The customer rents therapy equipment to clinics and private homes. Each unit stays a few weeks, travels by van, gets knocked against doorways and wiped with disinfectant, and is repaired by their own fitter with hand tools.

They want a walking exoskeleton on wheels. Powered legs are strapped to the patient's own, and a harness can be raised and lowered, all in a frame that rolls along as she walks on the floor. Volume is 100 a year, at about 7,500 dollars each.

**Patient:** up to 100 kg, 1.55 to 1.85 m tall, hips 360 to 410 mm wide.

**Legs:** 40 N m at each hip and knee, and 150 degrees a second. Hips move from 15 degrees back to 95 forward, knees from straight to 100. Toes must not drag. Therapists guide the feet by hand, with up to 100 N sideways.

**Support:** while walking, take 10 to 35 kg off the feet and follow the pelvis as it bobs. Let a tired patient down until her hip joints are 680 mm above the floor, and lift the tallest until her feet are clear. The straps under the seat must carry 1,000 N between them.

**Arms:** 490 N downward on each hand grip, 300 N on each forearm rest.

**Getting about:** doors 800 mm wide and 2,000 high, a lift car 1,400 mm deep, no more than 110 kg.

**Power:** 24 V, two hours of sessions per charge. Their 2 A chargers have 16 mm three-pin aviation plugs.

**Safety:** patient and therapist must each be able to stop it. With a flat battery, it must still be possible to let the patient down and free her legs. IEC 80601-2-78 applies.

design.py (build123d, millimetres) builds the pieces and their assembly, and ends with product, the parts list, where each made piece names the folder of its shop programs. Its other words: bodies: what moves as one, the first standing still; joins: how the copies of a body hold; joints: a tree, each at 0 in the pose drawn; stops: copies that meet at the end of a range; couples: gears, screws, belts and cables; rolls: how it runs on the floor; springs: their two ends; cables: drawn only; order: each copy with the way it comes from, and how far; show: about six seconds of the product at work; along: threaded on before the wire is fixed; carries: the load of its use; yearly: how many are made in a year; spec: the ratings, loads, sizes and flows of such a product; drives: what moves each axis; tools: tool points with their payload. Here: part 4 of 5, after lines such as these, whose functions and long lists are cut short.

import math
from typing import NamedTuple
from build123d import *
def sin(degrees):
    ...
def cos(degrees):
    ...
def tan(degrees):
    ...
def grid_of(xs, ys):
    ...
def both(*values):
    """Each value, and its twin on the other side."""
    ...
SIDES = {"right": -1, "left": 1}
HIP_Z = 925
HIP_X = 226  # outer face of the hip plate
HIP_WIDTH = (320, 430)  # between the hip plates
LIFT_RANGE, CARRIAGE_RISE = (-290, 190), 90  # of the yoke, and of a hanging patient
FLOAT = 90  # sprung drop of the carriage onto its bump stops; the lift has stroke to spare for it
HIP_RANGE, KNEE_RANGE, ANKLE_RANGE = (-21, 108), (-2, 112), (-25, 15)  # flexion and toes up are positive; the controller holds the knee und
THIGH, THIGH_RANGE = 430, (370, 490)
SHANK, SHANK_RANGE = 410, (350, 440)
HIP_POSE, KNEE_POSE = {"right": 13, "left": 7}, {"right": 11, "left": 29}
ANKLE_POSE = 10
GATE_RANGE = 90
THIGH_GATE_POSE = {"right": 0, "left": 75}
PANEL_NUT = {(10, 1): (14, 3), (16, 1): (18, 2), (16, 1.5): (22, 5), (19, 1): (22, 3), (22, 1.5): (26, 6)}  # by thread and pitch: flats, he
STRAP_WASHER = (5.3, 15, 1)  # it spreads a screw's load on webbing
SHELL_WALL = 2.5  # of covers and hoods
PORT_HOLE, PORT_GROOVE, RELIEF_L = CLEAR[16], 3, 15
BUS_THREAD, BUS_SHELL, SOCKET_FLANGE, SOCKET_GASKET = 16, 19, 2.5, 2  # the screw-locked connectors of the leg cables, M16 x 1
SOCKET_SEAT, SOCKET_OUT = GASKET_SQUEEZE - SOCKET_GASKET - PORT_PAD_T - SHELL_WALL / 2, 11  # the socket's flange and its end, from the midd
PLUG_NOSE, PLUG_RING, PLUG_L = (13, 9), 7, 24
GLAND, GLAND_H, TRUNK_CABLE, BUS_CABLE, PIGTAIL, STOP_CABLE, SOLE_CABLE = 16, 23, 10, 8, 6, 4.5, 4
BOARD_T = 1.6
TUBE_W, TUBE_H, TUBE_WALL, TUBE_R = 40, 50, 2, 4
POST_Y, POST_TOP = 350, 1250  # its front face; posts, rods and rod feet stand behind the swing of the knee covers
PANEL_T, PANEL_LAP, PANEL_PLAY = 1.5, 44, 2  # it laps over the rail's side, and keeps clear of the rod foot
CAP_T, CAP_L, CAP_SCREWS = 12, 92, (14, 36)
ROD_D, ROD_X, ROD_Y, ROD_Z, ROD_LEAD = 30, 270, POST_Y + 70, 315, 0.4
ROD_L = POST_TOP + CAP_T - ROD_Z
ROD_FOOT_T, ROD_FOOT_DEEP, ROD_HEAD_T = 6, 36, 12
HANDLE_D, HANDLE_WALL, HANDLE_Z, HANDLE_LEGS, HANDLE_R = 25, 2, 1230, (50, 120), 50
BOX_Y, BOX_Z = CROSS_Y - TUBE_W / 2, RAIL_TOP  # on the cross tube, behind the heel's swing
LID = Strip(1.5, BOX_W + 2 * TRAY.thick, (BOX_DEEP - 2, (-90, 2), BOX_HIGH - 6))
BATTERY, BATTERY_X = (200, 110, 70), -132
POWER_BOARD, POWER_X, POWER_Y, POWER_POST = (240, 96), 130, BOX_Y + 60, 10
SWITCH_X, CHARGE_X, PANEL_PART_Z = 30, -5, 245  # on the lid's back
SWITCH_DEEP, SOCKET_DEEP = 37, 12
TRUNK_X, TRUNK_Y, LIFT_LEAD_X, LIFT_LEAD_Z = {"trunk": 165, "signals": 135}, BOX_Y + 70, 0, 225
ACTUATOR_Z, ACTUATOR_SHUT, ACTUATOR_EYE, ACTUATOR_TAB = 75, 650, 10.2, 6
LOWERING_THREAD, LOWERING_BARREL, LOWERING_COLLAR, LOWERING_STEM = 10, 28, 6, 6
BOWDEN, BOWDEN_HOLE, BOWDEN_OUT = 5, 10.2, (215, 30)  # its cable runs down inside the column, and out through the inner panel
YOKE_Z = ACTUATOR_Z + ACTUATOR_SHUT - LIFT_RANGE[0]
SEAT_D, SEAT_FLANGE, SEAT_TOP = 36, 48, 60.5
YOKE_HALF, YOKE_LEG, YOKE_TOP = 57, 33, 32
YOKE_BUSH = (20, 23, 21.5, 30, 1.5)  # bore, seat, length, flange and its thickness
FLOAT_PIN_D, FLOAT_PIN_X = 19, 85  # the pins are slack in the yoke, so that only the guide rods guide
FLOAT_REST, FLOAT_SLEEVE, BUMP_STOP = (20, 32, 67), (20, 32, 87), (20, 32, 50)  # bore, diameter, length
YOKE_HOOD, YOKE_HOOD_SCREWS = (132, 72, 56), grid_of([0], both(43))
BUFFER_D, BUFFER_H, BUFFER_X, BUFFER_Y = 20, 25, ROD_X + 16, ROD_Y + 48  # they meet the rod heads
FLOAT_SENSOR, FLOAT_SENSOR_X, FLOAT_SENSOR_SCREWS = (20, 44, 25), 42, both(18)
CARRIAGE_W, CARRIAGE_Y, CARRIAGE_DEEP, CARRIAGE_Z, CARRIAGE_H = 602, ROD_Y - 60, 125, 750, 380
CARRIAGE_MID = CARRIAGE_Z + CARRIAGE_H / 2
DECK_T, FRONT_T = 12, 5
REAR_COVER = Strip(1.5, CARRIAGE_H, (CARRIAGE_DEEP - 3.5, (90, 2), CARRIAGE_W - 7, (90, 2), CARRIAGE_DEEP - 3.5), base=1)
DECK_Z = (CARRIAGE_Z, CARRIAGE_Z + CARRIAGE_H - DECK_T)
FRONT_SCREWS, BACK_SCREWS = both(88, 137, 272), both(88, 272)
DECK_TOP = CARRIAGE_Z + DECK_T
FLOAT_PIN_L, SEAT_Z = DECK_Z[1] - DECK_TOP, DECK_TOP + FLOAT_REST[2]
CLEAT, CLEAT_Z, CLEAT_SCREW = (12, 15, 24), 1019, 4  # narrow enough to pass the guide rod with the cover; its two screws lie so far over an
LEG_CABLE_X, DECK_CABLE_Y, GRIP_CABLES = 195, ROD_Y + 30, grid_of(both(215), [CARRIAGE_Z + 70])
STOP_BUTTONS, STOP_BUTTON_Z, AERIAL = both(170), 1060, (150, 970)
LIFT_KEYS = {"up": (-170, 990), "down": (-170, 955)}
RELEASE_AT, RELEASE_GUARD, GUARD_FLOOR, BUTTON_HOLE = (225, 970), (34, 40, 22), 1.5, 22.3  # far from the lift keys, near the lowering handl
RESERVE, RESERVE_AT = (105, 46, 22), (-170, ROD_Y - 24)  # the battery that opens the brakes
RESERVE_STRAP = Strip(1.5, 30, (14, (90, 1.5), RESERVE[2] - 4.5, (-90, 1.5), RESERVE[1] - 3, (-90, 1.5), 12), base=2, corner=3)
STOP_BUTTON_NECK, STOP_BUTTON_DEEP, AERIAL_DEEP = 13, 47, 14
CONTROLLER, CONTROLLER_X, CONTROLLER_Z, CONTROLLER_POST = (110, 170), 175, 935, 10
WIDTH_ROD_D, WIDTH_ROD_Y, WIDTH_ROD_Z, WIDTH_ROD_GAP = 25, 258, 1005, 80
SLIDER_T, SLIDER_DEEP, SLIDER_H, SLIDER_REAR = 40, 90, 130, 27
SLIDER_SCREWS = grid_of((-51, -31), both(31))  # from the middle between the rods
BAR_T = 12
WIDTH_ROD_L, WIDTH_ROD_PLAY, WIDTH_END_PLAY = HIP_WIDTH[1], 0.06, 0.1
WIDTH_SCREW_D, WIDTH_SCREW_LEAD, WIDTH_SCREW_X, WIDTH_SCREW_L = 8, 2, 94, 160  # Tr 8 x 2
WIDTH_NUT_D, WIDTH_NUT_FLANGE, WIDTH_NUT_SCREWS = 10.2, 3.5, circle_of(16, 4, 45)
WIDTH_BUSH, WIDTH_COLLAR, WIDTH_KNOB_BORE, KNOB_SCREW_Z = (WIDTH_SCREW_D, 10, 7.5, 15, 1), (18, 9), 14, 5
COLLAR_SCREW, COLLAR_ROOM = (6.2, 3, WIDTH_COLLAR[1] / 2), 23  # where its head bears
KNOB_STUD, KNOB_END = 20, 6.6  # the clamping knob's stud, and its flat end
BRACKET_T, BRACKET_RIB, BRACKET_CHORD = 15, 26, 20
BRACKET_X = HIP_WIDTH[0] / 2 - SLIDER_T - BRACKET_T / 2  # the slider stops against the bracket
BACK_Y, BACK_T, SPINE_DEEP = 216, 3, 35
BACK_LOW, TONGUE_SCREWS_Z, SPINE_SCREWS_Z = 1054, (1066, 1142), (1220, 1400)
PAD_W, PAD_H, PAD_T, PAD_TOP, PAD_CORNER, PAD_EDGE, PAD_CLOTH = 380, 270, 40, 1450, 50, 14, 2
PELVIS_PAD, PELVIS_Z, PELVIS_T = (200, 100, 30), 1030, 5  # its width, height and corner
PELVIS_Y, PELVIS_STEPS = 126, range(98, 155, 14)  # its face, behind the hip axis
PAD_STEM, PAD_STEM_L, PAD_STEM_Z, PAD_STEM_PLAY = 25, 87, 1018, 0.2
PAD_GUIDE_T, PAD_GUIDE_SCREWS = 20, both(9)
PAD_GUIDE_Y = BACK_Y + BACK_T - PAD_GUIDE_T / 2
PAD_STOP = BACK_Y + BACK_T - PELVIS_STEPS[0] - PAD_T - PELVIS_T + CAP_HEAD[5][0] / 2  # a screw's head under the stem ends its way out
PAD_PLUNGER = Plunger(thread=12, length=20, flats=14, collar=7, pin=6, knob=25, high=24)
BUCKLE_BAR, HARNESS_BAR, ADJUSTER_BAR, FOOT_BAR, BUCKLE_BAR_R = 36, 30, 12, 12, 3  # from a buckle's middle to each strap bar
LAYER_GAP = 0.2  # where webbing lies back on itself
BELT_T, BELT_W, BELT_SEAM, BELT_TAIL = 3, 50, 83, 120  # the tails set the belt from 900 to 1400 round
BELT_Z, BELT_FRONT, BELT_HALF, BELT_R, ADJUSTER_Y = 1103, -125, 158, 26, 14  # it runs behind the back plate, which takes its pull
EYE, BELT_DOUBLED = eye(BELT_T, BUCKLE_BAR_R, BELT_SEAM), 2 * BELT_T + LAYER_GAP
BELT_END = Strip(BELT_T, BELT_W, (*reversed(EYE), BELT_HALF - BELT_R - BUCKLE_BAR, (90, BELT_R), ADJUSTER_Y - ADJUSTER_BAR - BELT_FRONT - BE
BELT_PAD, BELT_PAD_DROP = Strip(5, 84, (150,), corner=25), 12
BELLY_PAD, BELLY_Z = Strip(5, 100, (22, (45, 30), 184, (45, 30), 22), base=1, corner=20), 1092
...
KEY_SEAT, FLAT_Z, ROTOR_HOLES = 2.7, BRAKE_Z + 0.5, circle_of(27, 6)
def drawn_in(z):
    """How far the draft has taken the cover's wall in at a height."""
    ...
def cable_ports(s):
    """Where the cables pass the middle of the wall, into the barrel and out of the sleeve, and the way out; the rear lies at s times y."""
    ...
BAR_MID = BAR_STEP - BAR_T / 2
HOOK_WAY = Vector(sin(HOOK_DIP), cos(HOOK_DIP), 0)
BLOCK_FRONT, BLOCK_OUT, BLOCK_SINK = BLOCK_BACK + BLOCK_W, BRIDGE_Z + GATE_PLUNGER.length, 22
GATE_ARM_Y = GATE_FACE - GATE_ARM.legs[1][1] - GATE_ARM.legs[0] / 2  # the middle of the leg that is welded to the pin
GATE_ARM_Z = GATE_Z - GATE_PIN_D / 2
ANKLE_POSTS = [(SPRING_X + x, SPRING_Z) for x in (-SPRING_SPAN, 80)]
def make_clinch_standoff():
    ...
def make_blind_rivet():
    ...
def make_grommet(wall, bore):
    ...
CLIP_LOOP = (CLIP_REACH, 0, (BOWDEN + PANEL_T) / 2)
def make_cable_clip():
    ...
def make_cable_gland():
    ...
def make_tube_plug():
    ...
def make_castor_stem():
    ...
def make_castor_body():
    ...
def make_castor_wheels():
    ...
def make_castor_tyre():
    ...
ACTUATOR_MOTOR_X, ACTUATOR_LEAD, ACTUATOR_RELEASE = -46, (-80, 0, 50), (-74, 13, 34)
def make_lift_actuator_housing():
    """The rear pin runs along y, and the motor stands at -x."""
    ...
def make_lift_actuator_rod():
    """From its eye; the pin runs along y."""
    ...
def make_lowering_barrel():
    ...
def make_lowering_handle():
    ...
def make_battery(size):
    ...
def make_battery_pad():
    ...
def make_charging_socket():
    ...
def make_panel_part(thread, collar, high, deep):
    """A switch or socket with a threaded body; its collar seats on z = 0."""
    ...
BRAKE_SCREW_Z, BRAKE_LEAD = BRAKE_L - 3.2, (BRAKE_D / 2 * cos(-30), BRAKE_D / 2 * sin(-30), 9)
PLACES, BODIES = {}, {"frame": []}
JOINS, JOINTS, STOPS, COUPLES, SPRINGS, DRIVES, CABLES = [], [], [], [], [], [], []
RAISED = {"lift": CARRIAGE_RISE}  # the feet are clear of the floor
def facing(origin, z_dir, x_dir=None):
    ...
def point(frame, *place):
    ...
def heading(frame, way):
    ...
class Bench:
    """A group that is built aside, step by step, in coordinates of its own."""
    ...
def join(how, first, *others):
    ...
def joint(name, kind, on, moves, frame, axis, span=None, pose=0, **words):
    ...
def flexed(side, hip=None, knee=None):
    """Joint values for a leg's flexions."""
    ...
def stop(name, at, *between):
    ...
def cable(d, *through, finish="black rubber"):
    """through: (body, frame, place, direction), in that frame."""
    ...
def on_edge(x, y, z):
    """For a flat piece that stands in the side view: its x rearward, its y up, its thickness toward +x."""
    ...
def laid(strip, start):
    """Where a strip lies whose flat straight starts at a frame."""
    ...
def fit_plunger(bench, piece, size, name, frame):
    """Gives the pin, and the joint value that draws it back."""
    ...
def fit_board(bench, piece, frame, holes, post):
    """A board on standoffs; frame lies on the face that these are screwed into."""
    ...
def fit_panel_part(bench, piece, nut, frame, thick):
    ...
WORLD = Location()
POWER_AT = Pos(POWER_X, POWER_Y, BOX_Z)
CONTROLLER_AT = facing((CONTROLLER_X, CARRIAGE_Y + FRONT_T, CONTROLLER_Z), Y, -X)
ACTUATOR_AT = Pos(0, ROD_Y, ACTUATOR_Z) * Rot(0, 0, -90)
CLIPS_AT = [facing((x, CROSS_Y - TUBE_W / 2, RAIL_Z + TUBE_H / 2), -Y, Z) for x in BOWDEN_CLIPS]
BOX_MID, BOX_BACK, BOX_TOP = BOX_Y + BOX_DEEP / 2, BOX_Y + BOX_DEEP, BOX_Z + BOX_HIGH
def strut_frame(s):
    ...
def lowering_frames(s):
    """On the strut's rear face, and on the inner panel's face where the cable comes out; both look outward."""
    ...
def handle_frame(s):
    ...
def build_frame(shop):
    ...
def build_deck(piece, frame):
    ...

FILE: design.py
def build_carriage():
    pelvis = Bench("pelvis", "carriage")
    for s in (-1, 1):
        bracket = pelvis.fit("Pelvis bracket", on_edge(s * BRACKET_X - BRACKET_T / 2, WIDTH_ROD_Y, WIDTH_ROD_Z), X if s > 0 else None, 150)
        for way in (-X, X):
            join("press", bracket, pelvis.fit("Width bush", facing(Vector(s * BRACKET_X, WIDTH_ROD_Y, WIDTH_ROD_Z) + way * BRACKET_T / 2, way), way, 10))
        if s < 0:
            pelvis.fit_all("Width rod", [on_edge(-WIDTH_ROD_L / 2, WIDTH_ROD_Y, WIDTH_ROD_Z + z) for z in both(WIDTH_ROD_GAP / 2)], X, 150)
    pelvis.screw("Set", 6, 16, [(x, WIDTH_ROD_Y - (WIDTH_ROD_D - WIDTH_ROD_PLAY) / 2 - 16, WIDTH_ROD_Z + z) for x in both(BRACKET_X) for z in both(WIDTH_ROD_GAP / 2)], -Y)

    yoke, xs = Bench("yoke", "yoke"), both(FLOAT_PIN_X)
    stirrup = yoke.fit("Yoke", facing((0, ROD_Y + ACTUATOR_TAB / 2, YOKE_Z), -Y, X))
    seats = yoke.fit_all("Spring seat", [Pos(x, ROD_Y, SEAT_Z) for x in xs], Z)
    join("weld", stirrup, *seats)
    bushes = yoke.fit_all("Yoke bush", [Pos(x, ROD_Y, SEAT_Z + SEAT_TOP) for x in xs], Z, 30)
    for pair in zip(seats, bushes):
        join("press", *pair)

    car = Bench("carriage", "carriage")
    inside = CARRIAGE_Y + FRONT_T
    car.fit("Front plate", facing((0, inside, CARRIAGE_MID), -Y, X))
    car.take(pelvis, -Y)
    car.screw("Cap", 8, 20, [(x, inside, CARRIAGE_MID + z) for x, z in FRONT_BRACKET_SCREWS], Y)
    car.fit_all("Cable gland", [facing((x, inside, z), Y, X) for x, z in GRIP_CABLES], Y, 12)
    fit_board(car, "Controller board", CONTROLLER_AT, CONTROLLER_HOLES, CONTROLLER_POST)

    low, bottom = build_deck("Bottom plate", Pos(0, ROD_Y, CARRIAGE_Z))
    low.fit_all("Cable gland", [Pos(x, y, DECK_T) for x, y in DECK_CABLES], Z, 12)
    low.fit("Float sensor", Pos(FLOAT_SENSOR_X, 0, DECK_T), Z)
    low.screw("Cap", 3, 30, [(FLOAT_SENSOR_X, y, DECK_T + FLOAT_SENSOR[2]) for y in FLOAT_SENSOR_SCREWS], Z)
    reserve = Pos(RESERVE_AT[0], RESERVE_AT[1] - ROD_Y, DECK_T)
    join("glue", bottom, low.fit("Reserve battery", reserve, Z))  # foam tape keeps it from sliding out of its strap
    low.fit("Reserve strap", reserve * Pos(0, 0, RESERVE[2]) * Rot(0, 0, -90), Z)
    low.screw("Button", 4, 8, [(x, y - ROD_Y, DECK_T + RESERVE_STRAP.thick) for x, y in RESERVE_HOLES], Z)
    low.fit_all("Float pin", [Pos(x, 0, DECK_T) for x in xs], Z)
    low.screw("Button", 8, 25, [(x, 0, 0) for x in xs], -Z)
    car.take(low, Y)

    def on_pins(piece, z, body):
        return car.fit_all(piece, [Pos(x, ROD_Y, z) for x in xs], Z, FLOAT_PIN_L + 5, body)

    rests = on_pins("Float rest", DECK_TOP, "carriage")
    car.take(yoke, Z, FLOAT_PIN_L)
    stack = SEAT_Z + SEAT_TOP + YOKE_BUSH[-1]
    guides = on_pins("Float sleeve", stack, "yoke")
    bumps = on_pins("Bump stop", stack + FLOAT_SLEEVE[2], "yoke")
    springs = on_pins("Float spring", SEAT_Z + SEAT_FLANGE, "yoke")
    for pair in zip(rests + guides + bumps, [bottom] * len(xs) + bushes + guides):
        join("rests", *pair)
    high, top = build_deck("Top plate", Pos(0, ROD_Y, CARRIAGE_Z + CARRIAGE_H) * Rot(0, 180, 0))
    high.fit_all("Buffer", [facing((x, BUFFER_Y - ROD_Y, 0), -Z) for x in both(BUFFER_X)], -Z, 16)
    high.fit("Yoke hood", Rot(0, 180, 0), -Z)
    high.screw("Button", 4, 10, at_z(YOKE_HOOD_SCREWS, -SHELL_WALL), -Z)
    car.take(high, Z)
    car.screw("Button", 8, 25, [(x, ROD_Y, CARRIAGE_Z + CARRIAGE_H) for x in xs], Z)  # two long studs in the pins draw the plate down on the springs first
    car.screw("Button", 6, 16, [(x, CARRIAGE_Y, CARRIAGE_MID + z) for x, z in FRONT_DECK_SCREWS], -Y)

    seated = {"left thigh gate knob": GATE_PLUNGER.pin, "left thigh gate": -THIGH_GATE_POSE["left"], **flexed("right", 90, 90), **flexed("left", 90, 90), "float": -FLOAT}
    joint("lift", "slide", "frame", "yoke", Pos(0, ROD_Y, YOKE_Z), Z, LIFT_RANGE, after=seated)
    joint("float", "slide", "yoke", "carriage", Pos(0, ROD_Y, YOKE_Z), Z, (-FLOAT, 0), after=RAISED)
    stop("float", 0, seats[0], rests[0])
    stop("float", -FLOAT, bumps[0], top)
    for spring, x in zip(springs, xs):
        SPRINGS.append({"copy": spring, "from": ["yoke", [x, ROD_Y, SEAT_Z + SEAT_FLANGE]], "to": ["carriage", [x, ROD_Y, DECK_Z[1]]]})
    return car


def pin_eye(shop, frame, half, body, *onward):
    """A bolt and lock nut through one of the actuator's eyes."""
    way = Vector(heading(frame, Y))
    shop.screw("Cap", 10, 40, [point(frame, 0, half, 0)], way, body)
    shop.fit("Lock nut M10", facing(point(frame, 0, -half, 0), -way), body=body, path=[list(-way * 17), *onward])

def build_lift(shop):
    head = Pos(0, ROD_Y, YOKE_Z)
    actuator = shop.place("Lift actuator housing", ACTUATOR_AT) + shop.place("Lift actuator rod", head, body="yoke")
    shop.put(actuator, Z)
    pin_eye(shop, ACTUATOR_AT, 14, "frame")
    shop.take(build_carriage(), Z, 520)
    pin_eye(shop, head, 12.5, "yoke", [0, 0, YOKE_TOP + 15], [0, 130, 0])
    DRIVES.append({"joint": "lift", "by": actuator, "rated": 3000, "peak": 3000, "speed": 10, "brake": True})

    shop.fit_all("Guide rod", [Pos(x, ROD_Y, ROD_Z) for x in both(ROD_X)], Z, ROD_L)
    shop.screw("Button", 8, 20, [(x, ROD_Y, ROD_Z - ROD_FOOT_T) for x in both(ROD_X)], -Z)
    top = POST_TOP + CAP_T + ROD_HEAD_T
    for s in (-1, 1):
        shop.fit("Rod head", Pos(s * ROD_X, ROD_Y, top - ROD_HEAD_T / 2) * Rot(0, 90 - 90 * s, 0) * Pos(0, 0, -ROD_HEAD_T / 2), Z)
        shop.screw("Button", 8, 25, [(s * (ROD_X + x), ROD_Y + y, top) for x, y in ((0, 0), *ROD_HEAD_SCREWS)], Z)
        tip = handle_frame(s) * facing((HANDLE_LEGS[1] + HANDLE_R, HANDLE_LEGS[0] + HANDLE_R, 0), X)
        join("press", f"Rear handle-{(3 + s) // 2}", shop.fit("Handle grip", tip, -s * X, 115))

    back, rear = Bench("carriage cover", "carriage"), CARRIAGE_Y + CARRIAGE_DEEP
    back.fit("Rear cover", facing((0, rear, CARRIAGE_MID), -Y, X))
    for x in STOP_BUTTONS:
        at = facing((x, rear, STOP_BUTTON_Z), Y, X)
        fit_panel_part(back, "Stop button body", "M22x1.5", at, REAR_COVER.thick)
        back.steps[-2]["put"] += back.place("Stop button head", at)
        back.fit("Stop button contacts", at, -Y, 20)
    fit_panel_part(back, "Aerial", "M16x1.5", facing((AERIAL[0], rear, AERIAL[1]), Y, X), REAR_COVER.thick)
    for x, z in LIFT_KEYS.values():
        fit_panel_part(back, "Lift key", "M19x1", facing((x, rear, z), Y, X), REAR_COVER.thick)
    at = facing((RELEASE_AT[0], rear, RELEASE_AT[1]), Y, X)
    back.fit("Release guard", at, Y, 20)
    fit_panel_part(back, "Release switch", "M22x1.5", at * Pos(0, 0, GUARD_FLOOR), GUARD_FLOOR + REAR_COVER.thick)
    cleat_y = CARRIAGE_Y + FRONT_T + CLEAT[1] / 2
    for s in (-1, 1):
        back.fit("Cover cleat", Pos(s * CLEAT_X, cleat_y, CLEAT_Z) * Rot(0, 90 + 90 * s, 0), -Y)
        back.screw("Button", 4, 8, [(s * CARRIAGE_W / 2, cleat_y, CLEAT_Z - s * CLEAT_SCREW)], s * X)
    shop.take(back, Y, 130)
    shop.screw("Button", 4, 12, [(x, CARRIAGE_Y, CARRIAGE_MID + z) for x, z in FRONT_CLEAT_SCREWS], -Y, "carriage")
    shop.screw("Button", 4, 8, [(x, rear, z + DECK_T / 2) for x in BACK_SCREWS for z in DECK_Z], Y, "carriage")


def flat_link(s):
    """A bar or hip plate lies inside z = 0 of a leg's frame; the left one is turned over."""
    return Pos(0, 0, -BAR_T) if s < 0 else Rot(180, 0, 0)


def build_hip_arm(shop, side, s, hip):
    body = f"{side} hip arm"
    arm = Bench(body, body)
    face = HIP_X - BAR_T
    slider = arm.fit("Slider", Pos(s * face, WIDTH_ROD_Y, WIDTH_ROD_Z) * facing((0, 0, 0), s * X, Y) * Pos(0, 0, -SLIDER_T))
    knob = arm.fit("Star knob", facing((s * (face - SLIDER_T / 2), WIDTH_ROD_Y, WIDTH_ROD_Z - (WIDTH_ROD_GAP + WIDTH_ROD_D - WIDTH_ROD_PLAY) / 2 - KNOB_STUD), -Z), -Z, 20)
    arm.fit("Hip plate", hip * flat_link(s), s * X)
    arm.screw("Cap", 8, 30, [(s * HIP_X, WIDTH_ROD_Y + u, WIDTH_ROD_Z + v) for u, v in SLIDER_SCREWS], s * X)
    stem = Pos(s * STEM_X, STEM_Y, STEM_Z)
    outward = stem * Rot(0, 0, 90 - 90 * s)
    arm.fit("Handle socket", outward, s * X)
    arm.screw("Button", 6, 25, [(s * face, STEM_Y + u, STEM_Z + v) for u, v in SOCKET_SCREWS], -s * X)
    arm.fit("Hip hood", outward, Z, 70)
    arm.screw("Button", 4, 10, [point(outward, SOCKET_IN + SOCKET_T + SHELL_WALL, y, SOCKET_H / 2) for y in HOOD_SCREWS], s * X)

    bar = Bench(f"{side} handlebar", body)
    tube = bar.fit("Handlebar", stem)
    level, half = Pos(s * STEM_X, ARM_TRAY_Y, STEM_Z + HANDLEBAR_RISE), TRAY_CLAMP[1] / 2
    under, rest, floor = Bench(bar.name, body, level, bar.steps), Bench(f"{side} arm rest", body, level), half + ARM_TRAY.thick
    join("clamp", tube, *under.fit_all("Tray clamp", [facing((0, y, 0), -Y, X) for y in TRAY_CLAMPS], along=tube))
    button = stem * Pos(0, -HANDLEBAR_REACH, HANDLEBAR_RISE + HANDLEBAR_HORN)
    join("press", tube, bar.fit("Handlebar grip", stem, along=tube), bar.fit("Tube cap", stem, -Z, 16))
    join("glue", tube, bar.fit("Grip stop button", button, Z, GRIP_STOP_DEEP + 8))
    tray = rest.fit("Arm tray", Pos(0, 0, half))
    join("press", tray, *rest.fit_all("Clinch nut M5", [Pos(x, y, floor) for x, y in grid_of(TRAY_CLAMP_SCREWS, TRAY_CLAMPS)], Z, 8))
    join("glue", tray, rest.fit("Arm cushion", Pos(0, 0, floor), Z))
    under.take(rest, Z)
    for y in TRAY_CLAMPS:
        low = -half
        if side == "left" and y == TRAY_CLAMPS[0]:
            low -= FOREARM_STRAP.thick
            under.fit("Forearm strap", Pos(0, y, low), in_place="wound")  # laid round arm and bar, and shut by hook and loop
        under.screw("Button", 5, 40, [(x, y, low) for x in TRAY_CLAMP_SCREWS], -Z)
    arm.take(bar, Z, 70)
    arm.screw("Button", 6, 50, [(s * face, STEM_Y, STEM_Z + SOCKET_H / 2)], -s * X)
    arm.screw("Set", 8, 16, [(s * (STEM_X - HANDLEBAR_D / 2 - 16), STEM_Y, STEM_Z + STEM_CLAMP_Z)], -s * X)

    def on_screw(x):
        return facing((s * x, WIDTH_ROD_Y, WIDTH_ROD_Z), s * X, Z)

    def collar(bench, x, travel):
        at = on_screw(x) * Rot(0, 0, 90 - 90 * s)
        join("clamp", bench.fit("Width collar", at, -s * X, travel, turns), screw)
        bench.screw("Cap", 3, 8, [point(at, *COLLAR_SCREW)], -Y, turns)

    turns, thrust = f"{side} width screw", BRACKET_T / 2 + WIDTH_BUSH[-1]
    nut, screw = arm.place("Width nut", on_screw(face)) + arm.place("Width screw", on_screw(WIDTH_SCREW_X), body=turns)
    arm.put([nut, screw], s * X, WIDTH_SCREW_L)
    arm.screw("Cap", 3, 10, [point(on_screw(face), u, v, WIDTH_NUT_FLANGE) for u, v in WIDTH_NUT_SCREWS], s * X)
    collar(arm, BRACKET_X + thrust, 40)
    shop.take(arm, s * X, 70)
    collar(shop, BRACKET_X - thrust - WIDTH_END_PLAY - WIDTH_COLLAR[1], 14)
    ends = [(WIDTH_ROD_Y, WIDTH_ROD_Z + z) for z in both(WIDTH_ROD_GAP / 2)]
    washers = shop.fit_all("Rod washer", [facing((s * WIDTH_ROD_L / 2, *end), s * X) for end in ends], s * X, 20, "carriage")
    shop.screw("Button", 8, 16, [(s * (WIDTH_ROD_L / 2 + 2), *end) for end in ends], s * X, "carriage")
    grasp = on_screw(WIDTH_SCREW_X + WIDTH_SCREW_L - WIDTH_KNOB_BORE)
    shop.fit("Width knob", grasp, s * X, 20, turns)
    shop.screw("Set", 4, 5, [point(grasp, WIDTH_SCREW_D / 2 + 5, 0, KNOB_SCREW_Z)], Z, turns)
    name, span = f"{side} hip width", [w / 2 for w in HIP_WIDTH]
    joint(name, "slide", "carriage", body, Pos(s * face, WIDTH_ROD_Y, WIDTH_ROD_Z), s * X, span, face, holds_by=[knob, "Width rod-1"])
    joint(turns, "hinge", "carriage", turns, grasp, -Z, [360 * (end - face) / WIDTH_SCREW_LEAD for end in span])
    COUPLES.append({"follows": name, "drive": turns, "ratio": WIDTH_SCREW_LEAD / 360, "between": [nut, screw], "unit": True})
    stop(name, span[0] - face, slider, f"Pelvis bracket-{(3 + s) // 2}")
    stop(name, span[1] - face, slider, washers[0])


def build_output(name, frame, upper, lower):
    """The hub with its bearing and the flexspline; they stand still with the upper link. Every screw in a leg, and the ring nut, has threadlocker."""
    out = Bench(f"{name} output", upper, frame)
    hub = out.fit("Output hub", WORLD)
    join("press", hub, out.fit("Dowel 16x28", Pos(0, 0, -11), -Z, 30), out.fit("Dowel 5x16", Pos(*HUB_DOWEL, -8), -Z, 20))
    out.put(out.place("Output bearing inner ring", Pos(0, 0, ROLLER_Z)) + out.place("Output bearing outer ring", Pos(0, 0, ROLLER_Z), body=lower), Z, 25)
    join("glue", out.fit("Ring nut", WORLD, Z, 12), out.fit("Encoder ring", Pos(0, 0, READER_Z), Z, 12))
    out.fit("Cup washer", Pos(0, 0, HUB_FLOOR), Z, 25)
    cup = out.fit("Flexspline", Pos(0, 0, CUP_Z), Z, 25)
    out.fit("Cup washer", Pos(0, 0, CUP_Z + CUP_BOSS_T), Z, 30)
    out.screw("Cap", 5, 16, at_z(CUP_SCREWS, CUP_Z + CUP_BOSS_T + WASHER_T), Z)  # class 12.9, 10 kN each: they carry 144 N m by friction
    return out, cup


def build_motor(name, frame, lower):
    spins = f"{name} rotor"
    rotor = Bench(spins, spins, frame)
    shaft = rotor.fit("Rotor shaft", WORLD)
    ring = rotor.fit("Rotor", Pos(0, 0, ROTOR_Z), Z, 40)
    join("glue", shaft, ring, rotor.fit("Encoder magnet", Pos(0, 0, SHAFT_TOP - MAGNET[1]), Z, 8))
    for z, way in zip(BEARING_Z, (-Z, Z)):
        rings = rotor.place("Rotor bearing inner ring", Pos(0, 0, z)) + rotor.place("Rotor bearing outer ring", Pos(0, 0, z), body=lower)
        rotor.put(rings, way, 25)
        join("press", shaft, rings[0])
    rotor.fit("Key", facing((0, KEY_SEAT, KEY_Z), Y, Z), Y, 8)

    motor = Bench(f"{name} motor", lower, frame)
    housing = motor.fit("Motor housing", WORLD)
    stator = motor.place("Stator", Pos(0, 0, STATOR_Z)) + motor.place("Windings", Pos(0, 0, STATOR_Z))
    motor.put(stator, Z, 30)
    join("glue", housing, stator[0])
    motor.take(rotor, Z, 50)
    motor.fit("Rear plate", WORLD, Z, 25)
    motor.screw("Button", 3, 8, at_z(REAR_SCREWS, BRAKE_Z), Z)
    motor.put(motor.place("Brake body", Pos(0, 0, BRAKE_Z)) + motor.place("Brake disc", Pos(0, 0, BRAKE_Z), body=spins), Z, 20)
    motor.screw("Cap", 3, 16, at_z(BRAKE_SCREWS, BRAKE_Z + BRAKE_SCREW_Z), Z)
    wave = motor.fit("Wave generator", Pos(0, 0, SPLINE_Z), -Z, 20, spins)
    motor.fit("Shaft washer", Pos(0, 0, SPLINE_Z - 1), -Z, 8, spins)
    motor.screw("Button", 3, 6, [(0, 0, SPLINE_Z - 1)], -Z, spins)
    motor.fit_all(f"Standoff M3x{ENCODER_POST}", [Pos(*p, BRAKE_Z) for p in ENCODER_SCREWS], Z, 10)
    motor.fit("Encoder board", Pos(0, 0, BRAKE_Z + ENCODER_POST + BOARD_T) * Rot(180, 0, 0), Z, 10)
    motor.screw("Button", 3, 6, at_z(ENCODER_SCREWS, BRAKE_Z + ENCODER_POST + BOARD_T), Z)
    return motor, [stator[0], ring], wave


def driver_plug(name, high):
    x, y = DRIVER_PLUGS[name]
    return DRIVER_X + x, y, ARM_TOP + DRIVER_POST + BOARD_T + high


def wire_module(body, frame):
    def lead(d, finish, *through):
        cable(d, *[(body, frame, place, way) for place, way in through], finish=finish)

    lead(4.5, "red plastic", ((33, 0, MOTOR_LEAD_Z), X), ((55, 0, MOTOR_LEAD_Z), X), (driver_plug("motor", 26), -Z), (driver_plug("motor", 1), -Z))
    lead(2.5, "yellow plastic", ((*BRAKE_LEAD[:2], BRAKE_Z + BRAKE_LEAD[2]), X), ((70, -12, 86), (1, 0, -0.2)), (driver_plug("brake", 22), -Z), (driver_plug("brake", 1), -Z))
    lead(3, "grey plastic", ((ENCODER_D / 2, 0, BRAKE_Z + ENCODER_POST - 3), (1, 0, -0.1)), ((90, -4, 84), (1, 0, -0.25)), (driver_plug("rotor", 22), -Z), (driver_plug("rotor", 1), -Z))
    lead(3, "grey plastic", ((READER_FLAT + READER_FLANGE[2], 0, READER_Z + 1), (1, 0, 0.5)), ((78, 16, 48), (1, 0.4, 0.6)), ((125, 19, 58), X), (driver_plug("output", 14), -Z), (driver_plug("output", 1), -Z))


def bus_in(link, s):
    """The lead from the socket in the barrel's wall, round the brake, to the driver."""
    port, out = cable_ports(s)[0]
    way = [(port - out * 4, -out), ((-34, s * 19, 87), (-0.3, -s, 0.1)), ((-34, -s * 24, 87), (0.55, -s, 0)), ((0, -s * 44, 87), X),
           ((46, -s * 20, 85), (1, s * 0.5, -0.1)), ((85, -s * 10, 78), (1, s * 0.1, -0.3)), (driver_plug("bus", 16), -Z), (driver_plug("bus", 1), -Z)]
    return [(link.body, link.frame, *spot) for spot in way]


def bus_out(link, s, plug):
    """The lead from the driver to the sleeve's wall; its loop lets the cover be lifted clear of the motor."""
    port, out = cable_ports(s)[1]
    r = 19
    loop = [((port.X, s * 11, 20), (1, 0.5 * s, -0.2)), ((port.X + r, s * r, 20), X), ((port.X + 2 * r, 0, 24), (0, -s, 0.15)), ((port.X + r, -s * r, 28), -X), ((port.X, 0, port.Z), out)]
    return [(link.body, link.frame, *spot) for spot in [(driver_plug(plug, 4.4 if plug == "onward" else 2.4), X), *loop, (port - out * 4, out)]]


def from_port(link, s, which):
    """A cable's way out of the plug on the barrel (0) or the sleeve (1)."""
    port, out = cable_ports(s)[which]
    return [(link.body, link.frame, port + out * far, out) for far in (-4, SOCKET_OUT + PLUG_L)]


def build_gate(link, side, s, thigh):
    """A padded gate that swings open for the patient to step in, and is locked by a plunger; the knob stands out until the pin is home."""
    name, pose = (f"{side} thigh gate", THIGH_GATE_POSE[side]) if thigh else (f"{side} shin gate", 0)
    fore = Pos(BLOCK_X, 0, 0) * Rot(0, 0, 90 + 90 * s)  # y forward, the origin on the block
    down = -s  # where fore's x points
    along = down if thigh else -down  # the thigh's arm lies under its block, the shin's above
    axis = Pos(0, GATE_Y, GATE_Z)
    swung = axis * Rot(pose, 0, 0) * axis.inverse()
    gate, x = Bench(name, name, link.frame * fore * swung), along * GATE_ARM_X
    across = Vector(0, cos(GATE_DOWEL_TURN), sin(GATE_DOWEL_TURN))
    pin = gate.fit("Gate pin", axis * facing((0, 0, 0), along * X, across))
    arm = gate.fit("Gate arm", facing((x, GATE_ARM_Y, GATE_ARM_Z), -Z, Y), -Z)
    join("weld", pin, arm)
    pad = facing((x, GATE_FACE, GATE_PAD_Z), -Y, -down * Z)
    shell = gate.fit("Thigh shell" if thigh else "Shin shell", pad, -Y)
    for rivet in gate.fit_all("Rivet 5x9", [facing((x + u, GATE_FACE + GATE_ARM.thick, GATE_PAD_Z), Y) for u in GATE_RIVETS], Y, 12):
        join("stake", rivet, arm, shell)
    join("glue", shell, gate.fit("Thigh foam" if thigh else "Shin cushion", pad * Pos(0, 0, THIGH_SHELL.thick), -Y))

    def screw_on():
        link.screw("Cap", 6, 35, [point(fore, u, GUIDE_W / 2 + BLOCK_W - BLOCK_SINK, BLOCK_SCREW_Z) for u in BLOCK_SCREWS], Vector(heading(fore, Y)))

    # The thigh's pad would hide the block's screws, so its block goes on first; the shin's gate goes on with its block.
    hinge = Bench(f"{name} hinge", link.body, link.frame * fore, link.steps if thigh else None)
    block = hinge.fit("Pad block", axis, Y if thigh else None)
    if thigh:
        screw_on()
    sector = hinge.fit("Index sector", swung * axis * facing((0, 0, 0), X, Y), Y, 60, name)
    hinge.take(gate, along * X, BLOCK_L + 4)
    dowel = hinge.fit("Dowel 8x40", swung * axis * facing(across * -20, across), Vector(heading(swung, -across)), 60, name)
    join("press", dowel, pin, sector)
    bolt, drawn = fit_plunger(hinge, "Gate plunger", GATE_PLUNGER, f"{name} knob", axis * Pos(0, 0, BLOCK_OUT))
    if not thigh:
        link.take(hinge, Vector(heading(fore, Y)), 30)
        screw_on()
    joint(name, "hinge", link.body, name, hinge.frame * axis, X, (0, GATE_RANGE), pose, holds_by=[bolt, sector], after=drawn)
    stop(name, -pose, sector, f"Guide-{len(PLACES['Guide'])}")
    stop(name, GATE_RANGE - pose, sector, block)


def build_link(side, s, frame, upper, thigh):
    """A thigh with the hip's drive, or a shank with the knee's."""
    axis, part, lengths, length = ("hip", "thigh", THIGH_RANGE, THIGH) if thigh else ("knee", "shank", SHANK_RANGE, SHANK)
    name, body, slide, front = f"{side} {axis}", f"{side} {part}", f"{side} {part} bar", -s * Y
    turned = -s * (HIP_POSE[side] if thigh else -KNEE_POSE[side])
    own = frame * Rot(0, 0, turned)
    link = Bench(body, body, own)
    arm = link.fit("Link arm", WORLD)
    pin = link.fit("Dowel 6x20", Pos(BAR_PIN_X, 0, ARM_TOP - 20), Z, 25)
    join("press", arm, pin, link.fit("Dowel 8x20", Pos(STOP_PIN_R, 0, ARM_TOP - 20), Z, 25), link.fit("Shaft seal", Pos(0, 0, ARM_Z + 0.5), Z, 15))
    output, cup = build_output(name, frame, upper, body)
    link.take(output, Z, 25)
    link.fit("Gear housing", WORLD, Z, 40)
    link.fit("Encoder reader", facing((READER_FLAT, 0, READER_Z), X, Y), X, 20)
    link.screw("Button", 3, 8, [(READER_FLAT + READER_FLANGE[2], y, READER_Z) for y in READER_SCREWS], X)
    link.fit("Circular spline", Pos(0, 0, SPLINE_Z), Z, 15)
    link.screw("Cap", 3, 12, at_z(SPLINE_SCREWS, SPLINE_Z + SPLINE_B), Z)
    motor, by, wave = build_motor(name, own, body)
    link.take(motor, Z, 25)
    link.screw("Cap", 4, 40, at_z(TIE_SCREWS, SPLIT_Z + TIE_FLANGE), Z)

    end = Pos(length, 0, BAR_STEP)
    bar = link.fit("Thigh bar" if thigh else "Shank bar", end * flat_link(s), -Z, 20, slide)
    link.fit("Guide", WORLD, -Z, 25)
    link.screw("Cap", 5, 20, at_z(GUIDE_SCREWS, ARM_TOP), Z)
    clamps = link.fit_all("Clamp screw", [facing(Vector(x, 0, BAR_MID) + front * BAR_W / 2, front) for x in CLAMP_SCREWS], front, 20)
    fit_board(link, "Driver board", Pos(DRIVER_X, 0, ARM_TOP), board_holes(DRIVER), DRIVER_POST)

    shell = Bench(f"{name} cover", body, own)
    cover = shell.fit(f"{side.title()} joint cover", WORLD)
    ports = cable_ports(s)
    if not thigh:
        port, out = ports.pop()
        join("snap", cover, shell.fit(f"Strain relief {SOLE_CABLE}", facing(port, out), out, 8))
    for port, out in ports:
        shell.fit("Socket gasket", facing(port + out * SOCKET_SEAT, out), -out, 10)
        shell.fit("Bus socket", facing(port, out), -out, 18)
        shell.fit("Panel nut M16x1", facing(port + out * (SHELL_WALL / 2 + PANEL_NUT[BUS_THREAD, 1][0] / 2 * tan(DRAFT)), out, Z.cross(out)), out, 14)
    link.take(shell, Z, 110)  # its leads are long enough to be plugged into the driver first
    for port, out in ports:
        link.fit("Bus plug", facing(port + out * SOCKET_OUT, out), out, 12)
    cap = Bench(f"{name} cap", body, own)
    ring = cap.fit("Cap ring", Pos(0, 0, BARREL_TOP))
    join("glue", ring, cap.fit("Cap disc", Pos(0, 0, BARREL_TOP + CAP_H - CAP_DISC_T), Z, 10))
    link.take(cap, Z, 10)
    join("snap", cover, ring)
    for way in (-Y, Y):
        link.screw("Button", 3, 8, [Vector(x, 0, ARM_MID) + way * (SLEEVE_W / 2 - drawn_in(ARM_MID - 1)) for x in COVER_SCREWS_X], way)

    if thigh:
        build_gate(link, side, s, thigh)
    build_cuff(link, front, thigh)
    wire_module(body, own)

    first = {"lift": 15, f"{side} thigh gate knob": GATE_PLUNGER.pin, f"{side} thigh gate": -THIGH_GATE_POSE[side], **flexed(side, knee=0)} if thigh else RAISED | flexed(side, hip=60)
    joint(name, "hinge", upper, body, frame, -s * Z if thigh else s * Z, HIP_RANGE if thigh else KNEE_RANGE, (HIP_POSE if thigh else KNEE_POSE)[side], after=first)
    joint(f"{name} rotor", "hinge", body, f"{name} rotor", frame, -s * Z if thigh else s * Z)
    joint(f"{body} length", "slide", body, slide, own * end, X, lengths, length, holds_by=[clamps[1], bar], after=RAISED)
    for limit in lengths:
        stop(f"{body} length", limit - length, pin, bar)
    COUPLES.append({"follows": f"{name} rotor", "drive": name, "ratio": RATIO, "between": [wave, cup], "unit": True})
    DRIVES.append({"joint": name, "by": by, "rated": 40, "peak": 82, "speed": 180, "brake": True})  # the reducer's ratings, to which the driver limits the motor
    return link, bar


def build_cuff(link, front, thigh):
    inside = GUIDE_IN - CUFF_SHELL.thick
    cuff = Bench(f"{link.body} cuff", link.body, link.frame * Pos(THIGH_CUFF_X if thigh else CALF_CUFF_X, 0, 0))
    (far, far_strip), (near, near_strip) = (("Thigh strap", THIGH_STRAP), ("Buckle strap", BUCKLE_STRAP)) if thigh else (("Calf strap", CALF_STRAP), ("Calf tab", CALF_TAB))

    def lying(strip, forward, z, way):
        """The first straight of a strip lies on z, from forward on along way."""
        return laid(strip, facing(front * forward + Z * z, -Z, way))

    shell = cuff.fit("Cuff shell", lying(CUFF_SHELL, CUFF_BACK + CUFF_SHELL.legs[0], GUIDE_IN, -front))
    end = front * (CUFF_REAR - STRAP_T) + Z * (inside - CUFF_R - CUFF_END)
    cuff.fit(far, laid(far_strip, facing(end + Z * STRAP_LAP, front, -Z)), X, 90)
    heads = cuff.washers("Strap washer", STRAP_WASHER[2], [end + Vector(u, 0, CUFF_RIVET) for u in CUFF_SCREWS], -front)
    for rivet in cuff.fit_all("Rivet 5x8", [facing(head, -front) for head in heads], -front, 14):
        join("stake", rivet, shell)
    join("glue", shell, cuff.fit("Cuff liner", lying(CUFF_LINER, CUFF_BACK + CUFF_LINER.legs[0], inside, -front), front, 40))

    on_guide = Bench(cuff.name, link.body, cuff.frame, link.steps)
    on_guide.take(cuff, -Z, 20)
    on_guide.screw("Countersunk", 4, 10, at_z(SHELL_SCREWS, inside), -Z)
    short = on_guide.fit(near, lying(near_strip, STRAP_START, inside, front), X, 90)
    on_guide.fit_all("Strap spacer", [facing((u, 0, inside), -Z) for u in CUFF_SCREWS], -Z, 8)
    on_guide.screw("Button", 5, 14, on_guide.washers("Strap washer", STRAP_WASHER[2], [(u, 0, inside - STRAP_T) for u in CUFF_SCREWS], -Z), -Z)
    if thigh:
        bar = lying(near_strip, STRAP_START, inside, front) * strip_frames(near_strip)[-1 - len(EYE)] * Pos(0, 0, -BUCKLE_BAR_R)
        on_guide.fit("Buckle", facing(bar.position - Z * BUCKLE_BAR, front, Z), along=short)
        join("sew", short, on_guide.fit("Thigh band", lying(THIGH_BAND, THIGH_BEND - THIGH_BAND.legs[0], inside - STRAP_T, front), X, 90))


def build_foot(shop, side, s, ankle, bar):
    body, slide = f"{side} foot", f"{side} shank bar"
    pivot = Bench(slide, slide, ankle, shop.steps)
    hook_at = flat_link(s) * facing(HOOK_WAY * HOOK_LEVER + Z * BAR_T / 2, HOOK_WAY)
    pin = pivot.fit("Dowel 10x16", Pos(ANKLE_STOP[0], -s * ANKLE_STOP[1], 1 - BAR_T), Z, 20)
    join("press", bar, pin, pivot.fit("Ankle bush", Pos(0, 0, -(BAR_T + ANKLE_BUSH[2]) / 2), Z, 15), pivot.fit("Spring pin", hook_at, Vector(heading(hook_at, Z)), 15))
    for way in (Z, -Z):
        pivot.fit("Thrust washer", facing(way * ANKLE_EYE_T / 2 - Z * BAR_T / 2, way), way, 10)

    sole = ankle * Rot(0, 0, -s * ANKLE_POSE) * facing((ANKLE_H, 0, EAR_GAP - EAR_Y), -X, -s * Y)
    foot, out, face = Bench(body, body, sole), s * Y, s * EAR_Y
    plate = foot.fit(f"{side.title()} foot plate", WORLD)
    foot.fit_all(f"Standoff M4x{ANKLE_POST}", [facing((x, face, z), -out, X) for x, z in ANKLE_POSTS], -out, 10)
    join("glue", plate, foot.fit("Ankle guard", facing((0, face + s * (FOOT_T + ANKLE_GUARD_T / 2), 0), -Y, X), out, 10))
    film = foot.place("Sole sensor", Pos(0, 0, FOOT_T + SOLE_FILM / 2) * Rot(90 - 90 * s, 0, 0))
    foot.put(film + foot.place("Sole plug", Pos(SOLE_PLUG_AT[0], s * SOLE_PLUG_AT[1], FOOT_T + SOLE_FILM)), Z, 10)
    join("glue", plate, *film)
    for piece, strip, x in (("Toe strap", TOE_STRAP, TOE_X), ("Instep strap", INSTEP_STRAP, INSTEP_X)):
        half = laid(strip, facing((0, STRAP_SPAN / 2 - STRAP_TAB - 2 * WEB_T, -WEB_T), Z, Y))
        halves = foot.fit_all(piece, [Pos(x, 0, 0) * Rot(0, 0, turned) * half for turned in (0, 180)], in_place="threaded")
        join("glue", plate, *halves)
        height = (half * strip_frames(strip)[-1 - len(EYE)] * Pos(0, 0, -BUCKLE_BAR_R)).position.Z
        foot.fit("Foot buckle", facing((x, 0, height), Z, Y), along=halves[0])
    join("sew", foot.fit("Heel strap", facing((HEEL_X, 0, HEEL_Z), X, Y), -X, 140), *halves)
    join("glue", plate, foot.fit("Sole", Pos(0, 0, -SOLE_T), -Z, 10))

    hung, over_the_toes = Bench(body, body, sole, shop.steps), [[-s * 25, 0, 0], [0, 0, 100], [0, -400, 0]]
    hung.take(foot, out, 20)
    hung.fit("Ankle pivot", facing((0, face - s * (PIVOT_L + PIVOT_HEAD_T), ANKLE_H), out, X), path=over_the_toes)
    hung.screw("Countersunk", 5, 16, [(x, face + s * FOOT_T, ANKLE_H + z) for x, z in PIVOT_SCREWS], out)
    hook = Vector(SPRING_X + (HOOK_NECK + ANKLE_WIRE) / 2, face - s * (EAR_GAP + BAR_T / 2), SPRING_Z)
    spring = hung.fit("Ankle spring", facing(hook, -X, Y), -out, 20)  # from the pin's neck to the rear post: it lifts the toes of a swinging foot
    SPRINGS.append({"copy": spring, "from": [slide, point(sole, *hook)], "to": [body, point(sole, *(hook - X * ANKLE_SPRING["fitted_length"]))]})
    hung.fit("Left ankle cover" if s > 0 else "Ankle cover", facing((0, face, 0), out, -s * X), path=over_the_toes)
    hung.screw("Button", 4, 8, [(x, face - s * (ANKLE_POST + ANKLE_WALL), z) for x, z in ANKLE_POSTS], -out)

    name = f"{side} ankle"
    joint(name, "hinge", slide, body, ankle, -s * Z, ANKLE_RANGE, ANKLE_POSE, holds_by="load", after=RAISED)  # the patient's foot moves it against the spring
    for limit in ANKLE_RANGE:
        stop(name, limit - ANKLE_POSE, pin, plate)
    return sole


def build_bulb(shop, side, s, shank):
    """It pumps up the shin cushion, and dangles on its hose."""
    body, gate, front = f"{side} bulb", f"{side} shin gate", -s * Y
    hook = Vector(point(shank.frame, *(Vector(HOSE_X, 0, HOSE_Z) + front * HOSE_Y)))
    top = Pos(hook - Z * BULB_DROP[side])
    shop.fit("Bulb", top, -Y, 20, body)
    joint(body, "hinge", gate, body, Pos(hook), X, slack=True)  # the hose lets it swing every way
    way = [(Vector(HOSE_X + 10, 0, GATE_PAD_Z + 49) + front * (GATE_FACE - 35), Z - front * 0.4), (Vector(HOSE_X, 0, -8) + front * (GATE_FACE - 30), Z + front), (Vector(HOSE_X - 16, 0, 16) + front * (HOSE_Y - 22), front + Z * 0.4)]
    cable(5, *[(gate, shank.frame, *spot) for spot in way], (gate, WORLD, hook, -Z), (body, top, (0, 0, 0), -Z))


def build_leg(shop, side, s):
    hip = facing((s * HIP_X, 0, HIP_Z), s * X, -Z)
    build_hip_arm(shop, side, s, hip)
    frame, upper, links = hip, f"{side} hip arm", []
    for thigh, length in ((True, THIGH), (False, SHANK)):
        link, bar = build_link(side, s, frame, upper, thigh)
        shop.take(link, path=[[s * 45, 0, 0], [0, -260, 0], [0, 0, 50], [0, -350, 0]])
        inside = frame * Pos(0, 0, -BAR_T - SLOT_COVER_T)
        shop.fit("Slot cover", inside, -s * X, 10, upper)
        shop.screw("Button", 6, 25, [point(inside, x, y, 0) for x, y in HUB_SCREWS], -s * X, upper)
        frame, upper = link.frame * Pos(length, 0, BAR_STEP), f"{link.body} bar"
        links.append(link)
    build_gate(Bench(link.name, link.body, link.frame, shop.steps), side, s, thigh=False)
    sole = build_foot(shop, side, s, frame, bar)
    build_bulb(shop, side, s, link)
    wire_leg(side, s, *links, sole)

def build_backrest(shop):
    seat = Bench("seat", "carriage", WORLD, shop.steps)
    back = Bench("backrest", "carriage")
    middle = facing((0, BACK_Y, PAD_TOP - PAD_H / 2), -Y, X)
    plate = back.fit("Back plate", middle * Pos(0, 0, -BACK_T))
    spots = grid_of(both(BRACKET_X), SPINE_SCREWS_Z)
    join("press", plate, *back.fit_all("Clinch nut M5", [facing((x, BACK_Y, z), -Y) for x, z in spots], -Y, 8))
    join("glue", back.fit("Back foam", middle, -Y, 30), plate, back.fit("Back cloth", middle, -Y, 50))
    seat.take(back, -Y, 30)
    seat.screw("Button", 5, 40, [(x, BACK_Y + BACK_T + SPINE_DEEP, z) for x, z in spots], Y)
    seat.screw("Button", 5, 16, [(x, BACK_Y, z) for x, z in grid_of(both(BRACKET_X), TONGUE_SCREWS_Z)], -Y)

    pad = Bench("pelvis pad", "pelvis pad", facing((0, PELVIS_Y + PAD_T, PELVIS_Z), -Y, X))
    plate = pad.fit("Pelvis plate", Pos(0, 0, -PELVIS_T))
    stem = pad.fit("Pad stem", Pos(0, PAD_STEM_Z - PELVIS_Z, -PELVIS_T) * Rot(0, 180, 0), -Z)
    join("weld", plate, stem)
    join("glue", pad.fit("Pelvis foam", WORLD, Z, 30), plate, pad.fit("Pelvis cloth", WORLD, Z, 50))
    setting = Bench("pelvis setting", "carriage", Pos(0, PAD_GUIDE_Y, PAD_STEM_Z))
    guide = setting.fit("Pad guide", facing((0, PAD_GUIDE_T / 2, 0), -Y, X))
    setting.take(pad, -Y, PAD_STEM_L)
    catch, = setting.screw("Cap", 5, 10, [(0, PELVIS_Y + PAD_T + PELVIS_T + PAD_STOP - PAD_GUIDE_Y, -PAD_STEM / 2)], -Z, pad.body)
    pin, drawn = fit_plunger(setting, "Pad plunger", PAD_PLUNGER, "pelvis plunger", facing((0, 0, -PAD_GUIDE_LOW), -Z, X))
    seat.take(setting, -Y, 80)
    seat.screw("Cap", 6, 35, [(x, PAD_GUIDE_Y - PAD_GUIDE_T / 2, PAD_STEM_Z + z) for x, z in grid_of(both(BRACKET_X), PAD_GUIDE_SCREWS)], -Y)
    joint("pelvis depth", "slide", "carriage", pad.body, setting.frame, Y, (PELVIS_STEPS[0], PELVIS_STEPS[-1]), PELVIS_Y, holds_by=[pin, stem], after=drawn)
    stop("pelvis depth", PELVIS_STEPS[0] - PELVIS_Y, catch, guide)
    stop("pelvis depth", PELVIS_STEPS[-1] - PELVIS_Y, plate, guide)


def build_harness(shop):
    """Only the buckle joins its two halves at the front, so that it opens wide."""
    seat = Bench("harness", "carriage", WORLD, shop.steps)
    belt = seat.fit("Waist belt", facing((0, BACK_Y + BACK_T + BELT_T, BELT_Z), -Y, X), in_place="threaded")

    def webbing(piece, strip, start):
        """Gives the copy, and where each of its legs starts."""
        return seat.fit(piece, laid(strip, start), in_place="threaded"), [laid(strip, start) * frame for frame in strip_frames(strip)]

    def stitch(strap, face):
        join("sew", strap, seat.fit("Box stitch", face, in_place="threaded"))

    def buckled(end, x, name, tab, tab_at, piece, strap, strap_at):
        """A tab that is sewn round the belt, its buckle in a sewn eye, and the strap that this sets."""
        side = Pos(x, 0, 0)
        sewn, frames = webbing(name, tab, side * tab_at)
        join("sew", end, sewn)
        seat.fit("Harness buckle", side * strap_at * Pos(-HARNESS_BAR, 0, -BUCKLE_BAR_R), along=sewn)
        stitch(sewn, side * tab_at * Pos(BELT_W / 2, 0, 0) * Rot(180, 0, 0))
        stitch(sewn, frames[-1] * Pos(-WEB_SEAM / 2, 0, WEB_T))
        return sewn, *webbing(piece, strap, side * strap_at)

    for side, s in SIDES.items():
        end, frames = webbing("Belt end", BELT_END, facing((s * BUCKLE_BAR, BELT_FRONT, BELT_Z), Y, s * X))
        seat.fit("Belt adjuster", facing((s * (BELT_HALF + BELT_T + BUCKLE_BAR_R), ADJUSTER_Y, BELT_Z), s * X, Y), along=belt)
        if side == "right":
            seat.fit("Buckle", facing((0, BELT_FRONT - BUCKLE_BAR_R, BELT_Z), -Y, X), along=end)  # the tabs' stitches shut the eyes on its bars
        stitch(end, frames[-1] * Pos(-BELT_SEAM / 2, 0, BELT_T))
        join("sew", end, seat.fit("Belt pad", laid(BELT_PAD, facing((s * BELT_HALF, BELT_FRONT + BELT_T + BELT_R, BELT_Z - BELT_PAD_DROP), -s * X, Y)), -s * X, 20))
        tab, strap, frames = buckled(end, s * LEG_STRAP_X, "Leg tab", LEG_TAB, LEG_TAB_AT, "Leg strap", LEG_STRAP, LEG_STRAP_AT)
        join("clamp", seat.fit("Strap slide", frames[-1] * Pos(-LEG_STRAP.legs[-1] / 2, 0, WEB_T + LAYER_GAP / 2), along=strap), strap)
        seat.fit("Harness anchor", Pos(s * BRACKET_X, ANCHOR_Y, ANCHOR_Z), Z)
        seat.screw("Button", 8, 25, [(s * BRACKET_X, ANCHOR_Y, SPINE_TOP + ANCHOR_T)], Z)
        _, strap, frames = buckled(end, s * BRACKET_X, "Chest tab", CHEST_TAB, CHEST_TAB_AT, "Shoulder strap", SHOULDER_STRAP, SHOULDER_STRAP_AT)
        stitch(strap, frames[-1] * Pos(-WEB_SEAM / 2, 0, WEB_T))
        over = frames[SHOULDER_STRAP.legs.index(SHOULDER_LEGS[1])]
        join("sew", strap, seat.fit("Shoulder pad", over * Pos(-SHOULDER_PAD.legs[0] / 2, 0, WEB_T), s * X, 70))
        if side == "right":  # the pad is a tongue behind the buckle; its left end is free
            join("sew", tab, seat.fit("Belly pad", facing((0, BELT_FRONT + BELT_T + WEB_T, BELLY_Z), Y, X), Y))


# ---- Cables, of which only the loops at hip and knee show; each drive unplugs at its cover

def power_plug(name, high):
    return "frame", POWER_AT, (*POWER_PLUGS[name], POWER_POST + BOARD_T + high)


def controller_plug(name, high):
    return "carriage", CONTROLLER_AT, (*CONTROLLER_PLUGS[name], CONTROLLER_POST + BOARD_T + high)


def from_power(name):
    return [(*power_plug(name, 1), Z), (*power_plug(name, 20), Z)]


def from_controller(name):
    return [(*controller_plug(name, 1), Z), (*controller_plug(name, 20), Z)]


def reverse(way):
    return [(body, frame, place, -Vector(along)) for body, frame, place, along in reversed(way)]


def wire_frame():
    def still(*way):
        return [("frame", WORLD, *spot) for spot in way]

    cable(6, *from_power("battery"), *still(((BATTERY_X + BATTERY[0] / 2, BOX_MID - 38, BOX_Z + 62), -X)), finish="red plastic")
    for name, x, end in (("charge", CHARGE_X, BOX_BACK - SOCKET_DEEP), ("switch", SWITCH_X, BOX_BACK + LID.thick - SWITCH_DEEP)):
        cable(4, *from_power(name), *still(((x, end - 22, PANEL_PART_Z - 20), Z), ((x, end, PANEL_PART_Z), Y)), finish="red plastic")
    cable(BUS_CABLE, *from_power("lift"), *still(((LIFT_LEAD_X, BOX_Y + 10, LIFT_LEAD_Z), -Y), ((LIFT_LEAD_X, BOX_Y - GLAND_H - 4, LIFT_LEAD_Z), -Y)), ("frame", ACTUATOR_AT, ACTUATOR_LEAD, X))
    for (name, x), d in zip(TRUNK_X.items(), (TRUNK_CABLE, BUS_CABLE)):
        cable(d, *from_power(name), *still(((x, TRUNK_Y, BOX_TOP - 8), Z), ((x, TRUNK_Y, BOX_TOP + GLAND_H + 5), Z)),
              ("carriage", WORLD, (x, TRUNK_Y - 60, CARRIAGE_Z - 110), (0, -1, 0.2)), *through_deck(x), *reverse(from_controller(name)))
    pull, way_out = lowering_frames(SIDES["left"])
    down = [("frame", strut_frame(SIDES["left"]), (x, y, z), -Z) for x, y, z in ((0, -62, LOWERING_SEAT[2] - 45), (10, -28, 70))]
    cable(BOWDEN, ("frame", pull, (0, 0, -LOWERING_BARREL), -Z), *down, *[("frame", way_out, (0, 0, z), Z) for z in (-PANEL_T - 2, 3)],
          *[("frame", WORLD, point(at, *CLIP_LOOP), -X) for at in CLIPS_AT], ("frame", ACTUATOR_AT, Vector(ACTUATOR_RELEASE) - X * 70, X), ("frame", ACTUATOR_AT, ACTUATOR_RELEASE, X))


def crossing(name):
    """A lead's way from the controller, along the front plate, to the carriage's right half."""
    x, y, z = point(CONTROLLER_AT, *controller_plug(name, 15)[2])
    return [(*controller_plug(name, 1), Z), *[("carriage", WORLD, (far, y, z), -X) for far in (x - 16, -BRACKET_X)]]


def wire_carriage():
    def riding(*way):
        return [("carriage", WORLD, *spot) for spot in way]

    rear, inside = CARRIAGE_Y + CARRIAGE_DEEP, CARRIAGE_Y + FRONT_T
    cable(2, (*controller_plug("aerial", 1), Z), *riding(((AERIAL[0], rear - AERIAL_DEEP, AERIAL[1]), Y)), finish="grey plastic")
    for name, (x, z) in LIFT_KEYS.items():
        cable(3.5, *(crossing if x < 0 else from_controller)(name), *riding(((x, rear - SWITCH_DEEP, z), Y)), finish="blue plastic")
    for pole, colour in zip(both(8), ("red", "black")):
        cable(1.8, *crossing("reserve"), *riding((Vector(*RESERVE_AT, DECK_TOP + RESERVE[2]) + (30, pole, 0), -Z)), finish=f"{colour} plastic")
        cable(1.8, *from_controller("release"), *riding(((RELEASE_AT[0], rear - SWITCH_DEEP, RELEASE_AT[1] + pole), Y)), finish="blue plastic")
    face = Vector(FLOAT_SENSOR_X, ROD_Y - FLOAT_SENSOR[1] / 2, DECK_TOP + FLOAT_SENSOR[2] / 2)
    cable(3, *crossing("float")[:2], *riding((face + (0, -16, 30), -Z), (face, Y)), finish="grey plastic")
    bore = handlebar_path(longer=-GRIP_STOP_DEEP)
    up_the_bar = [((0, 110, -130), (0, -1, 0.5)), ((0, 0, -12), Z), ((0, 0, 4), Z), ((0, 5.6, SOCKET_H / 2), Z), *[(bore @ (k / 16), bore % (k / 16)) for k in range(2, 17)]]
    for (side, s), x, (gland_x, gland_z) in zip(SIDES.items(), STOP_BUTTONS, GRIP_CABLES):
        start = crossing if s < 0 else from_controller
        cable(STOP_CABLE, *start(f"stop {side}"), *riding(((x, rear - STOP_BUTTON_DEEP, STOP_BUTTON_Z), Y)), finish="yellow plastic")
        cable(STOP_CABLE, *start(f"grip {side}"), *riding(((gland_x - s * 20, inside + 55, gland_z + 30), (s * 0.5, 0, -1)), *[((gland_x, y, gland_z), -Y) for y in (inside + GLAND_H + 2, CARRIAGE_Y - 8)]),
              *[(f"{side} hip arm", Pos(s * STEM_X, STEM_Y, STEM_Z), *spot) for spot in up_the_bar])


def through_deck(x):
    return [("carriage", WORLD, (x, DECK_CABLE_Y, z), Z) for z in (CARRIAGE_Z - 10, DECK_TOP + GLAND_H + 4)]


def wire_leg(side, s, thigh, shank, sole):
    for way in (bus_in(thigh, s), bus_out(thigh, s, "onward"), bus_in(shank, s)):
        cable(PIGTAIL, *way)
    arm = [((s * (HIP_X + 62), 150, 800), (0, 0.1, 1)), ((s * (HIP_X + CABLE_IN_Z), 135, HIP_Z + 45), (0, -0.5, 1))]
    loop = [("carriage", WORLD, (s * (LEG_CABLE_X + 30), 215, 612), -Y), *[(f"{side} hip arm", WORLD, *spot) for spot in arm]]
    cable(BUS_CABLE, *from_controller(side), *reverse(through_deck(s * LEG_CABLE_X)), *loop, *reverse(from_port(thigh, s, 0)))  # its inner end is crimped once it is through the gland
    slack = ((264, 100, -2, (0.5, 0.35, -1)), (304, 114, -32, (1, 0.4, -0.1)), (332, 148, -6, (-0.1, 0.8, 1)), (302, 154, 46, (-0.3, -0.6, 1)))  # enough for the longest thigh at full flexion
    bow = [(thigh.body, thigh.frame, (x, s * y, z), (u, s * v, w)) for x, y, z, (u, v, w) in slack]
    cable(BUS_CABLE, *from_port(thigh, s, 1), *bow, *reverse(from_port(shank, s, 0)))
    plug = Vector(SOLE_PLUG_AT[0], s * SOLE_PLUG_AT[1], FOOT_T + SOLE_FILM + SOLE_PLUG[2])
    heel = [(f"{side} foot", sole, *spot) for spot in ((plug + (-25, s * 15, 120), (0.3, -0.2 * s, -1)), (plug + Z * 45, -Z), (plug, -Z))]
    port, out = cable_ports(s)[1]
    inward = [(shank.body, shank.frame, *spot) for spot in ((port + out * RELIEF_L, out), (port + out * (RELIEF_L + 18) + (8, 0, -18), (0.5, 0, -1)))]  # away from the guide rod
    cable(SOLE_CABLE, *bus_out(shank, s, "sole"), *inward, *heel)


SHOP = Bench("walker", "frame")
build_frame(SHOP)
build_lift(SHOP)
for leg_side, leg_sign in SIDES.items():
    build_leg(SHOP, leg_side, leg_sign)
build_backrest(SHOP)
build_harness(SHOP)
wire_frame()
wire_carriage()


def copies(name, piece):
    return [place * piece for place in PLACES[name]]


if __name__ == "__main__":
    assembly = Compound(children=[
        *copies("Rail", make_rail()),  # Rail
        *copies("Castor boss", make_castor_boss()),  # Castor boss
        *copies("Post", make_post()),  # Post
        *copies("Strut", make_strut()),  # Strut
        *copies("Column cap", make_column_cap()),  # Column cap
        *copies("Inner panel", make_inner_panel()),  # Inner panel
        *copies("Rod foot", make_rod_foot()),  # Rod foot
        *copies("Rod gusset", make_rod_gusset()),  # Rod gusset
        *copies("Rear handle", make_rear_handle()),  # Rear handle
        *copies("Cross tube", make_cross_tube()),  # Cross tube
        *copies("Base tray", make_base_tray()),  # Base tray
        *copies("Clinch standoff", make_clinch_standoff()),  # Clinch standoff
        *copies("Tray end", make_tray_end()),  # Tray end
        *copies("Actuator foot", make_actuator_foot()),  # Actuator foot
        *copies("Tube plug", make_tube_plug()),  # Tube plug
        *copies("Castor tyre", make_castor_tyre()),  # Castor tyre
        *copies("Castor stem", make_castor_stem()),  # Castor stem
        *copies("Castor body", make_castor_body()),  # Castor body
        *copies("Castor wheels", make_castor_wheels()),  # Castor wheels
        *copies("Outer panel", make_outer_panel()),  # Outer panel
        *copies("Blind rivet", make_blind_rivet()),  # Blind rivet
        *copies("Battery", make_battery(BATTERY)),  # Battery
        *copies("Battery strap", make_battery_strap()),  # Battery strap
        *copies("Battery pad", make_battery_pad()),  # Battery pad
        *copies("Power board", make_power_board()),  # Power board
        *copies("Cable gland", make_cable_gland()),  # Cable gland
        *copies("Base lid", make_base_lid()),  # Base lid
        *copies("Main switch", make_panel_part(19, 22, 2.3, SWITCH_DEEP)),  # Main switch
        *copies("Charging socket", make_charging_socket()),  # Charging socket
        *copies("Lift actuator housing", make_lift_actuator_housing()),  # Lift actuator housing
        *copies("Lift actuator rod", make_lift_actuator_rod()),  # Lift actuator rod
        *copies("Lowering handle", make_lowering_handle()),  # Lowering handle
        *copies("Lowering barrel", make_lowering_barrel()),  # Lowering barrel
        *copies("Hole plug", make_grommet(TUBE_WALL, 0)),  # Hole plug
        *copies("Grommet", make_grommet(PANEL_T, 7)),  # Grommet
        *copies("Cable clip", make_cable_clip()),  # Cable clip
        *copies("Pelvis bracket", make_pelvis_bracket()),  # Pelvis bracket
        *copies("Width rod", make_width_rod()),  # Width rod
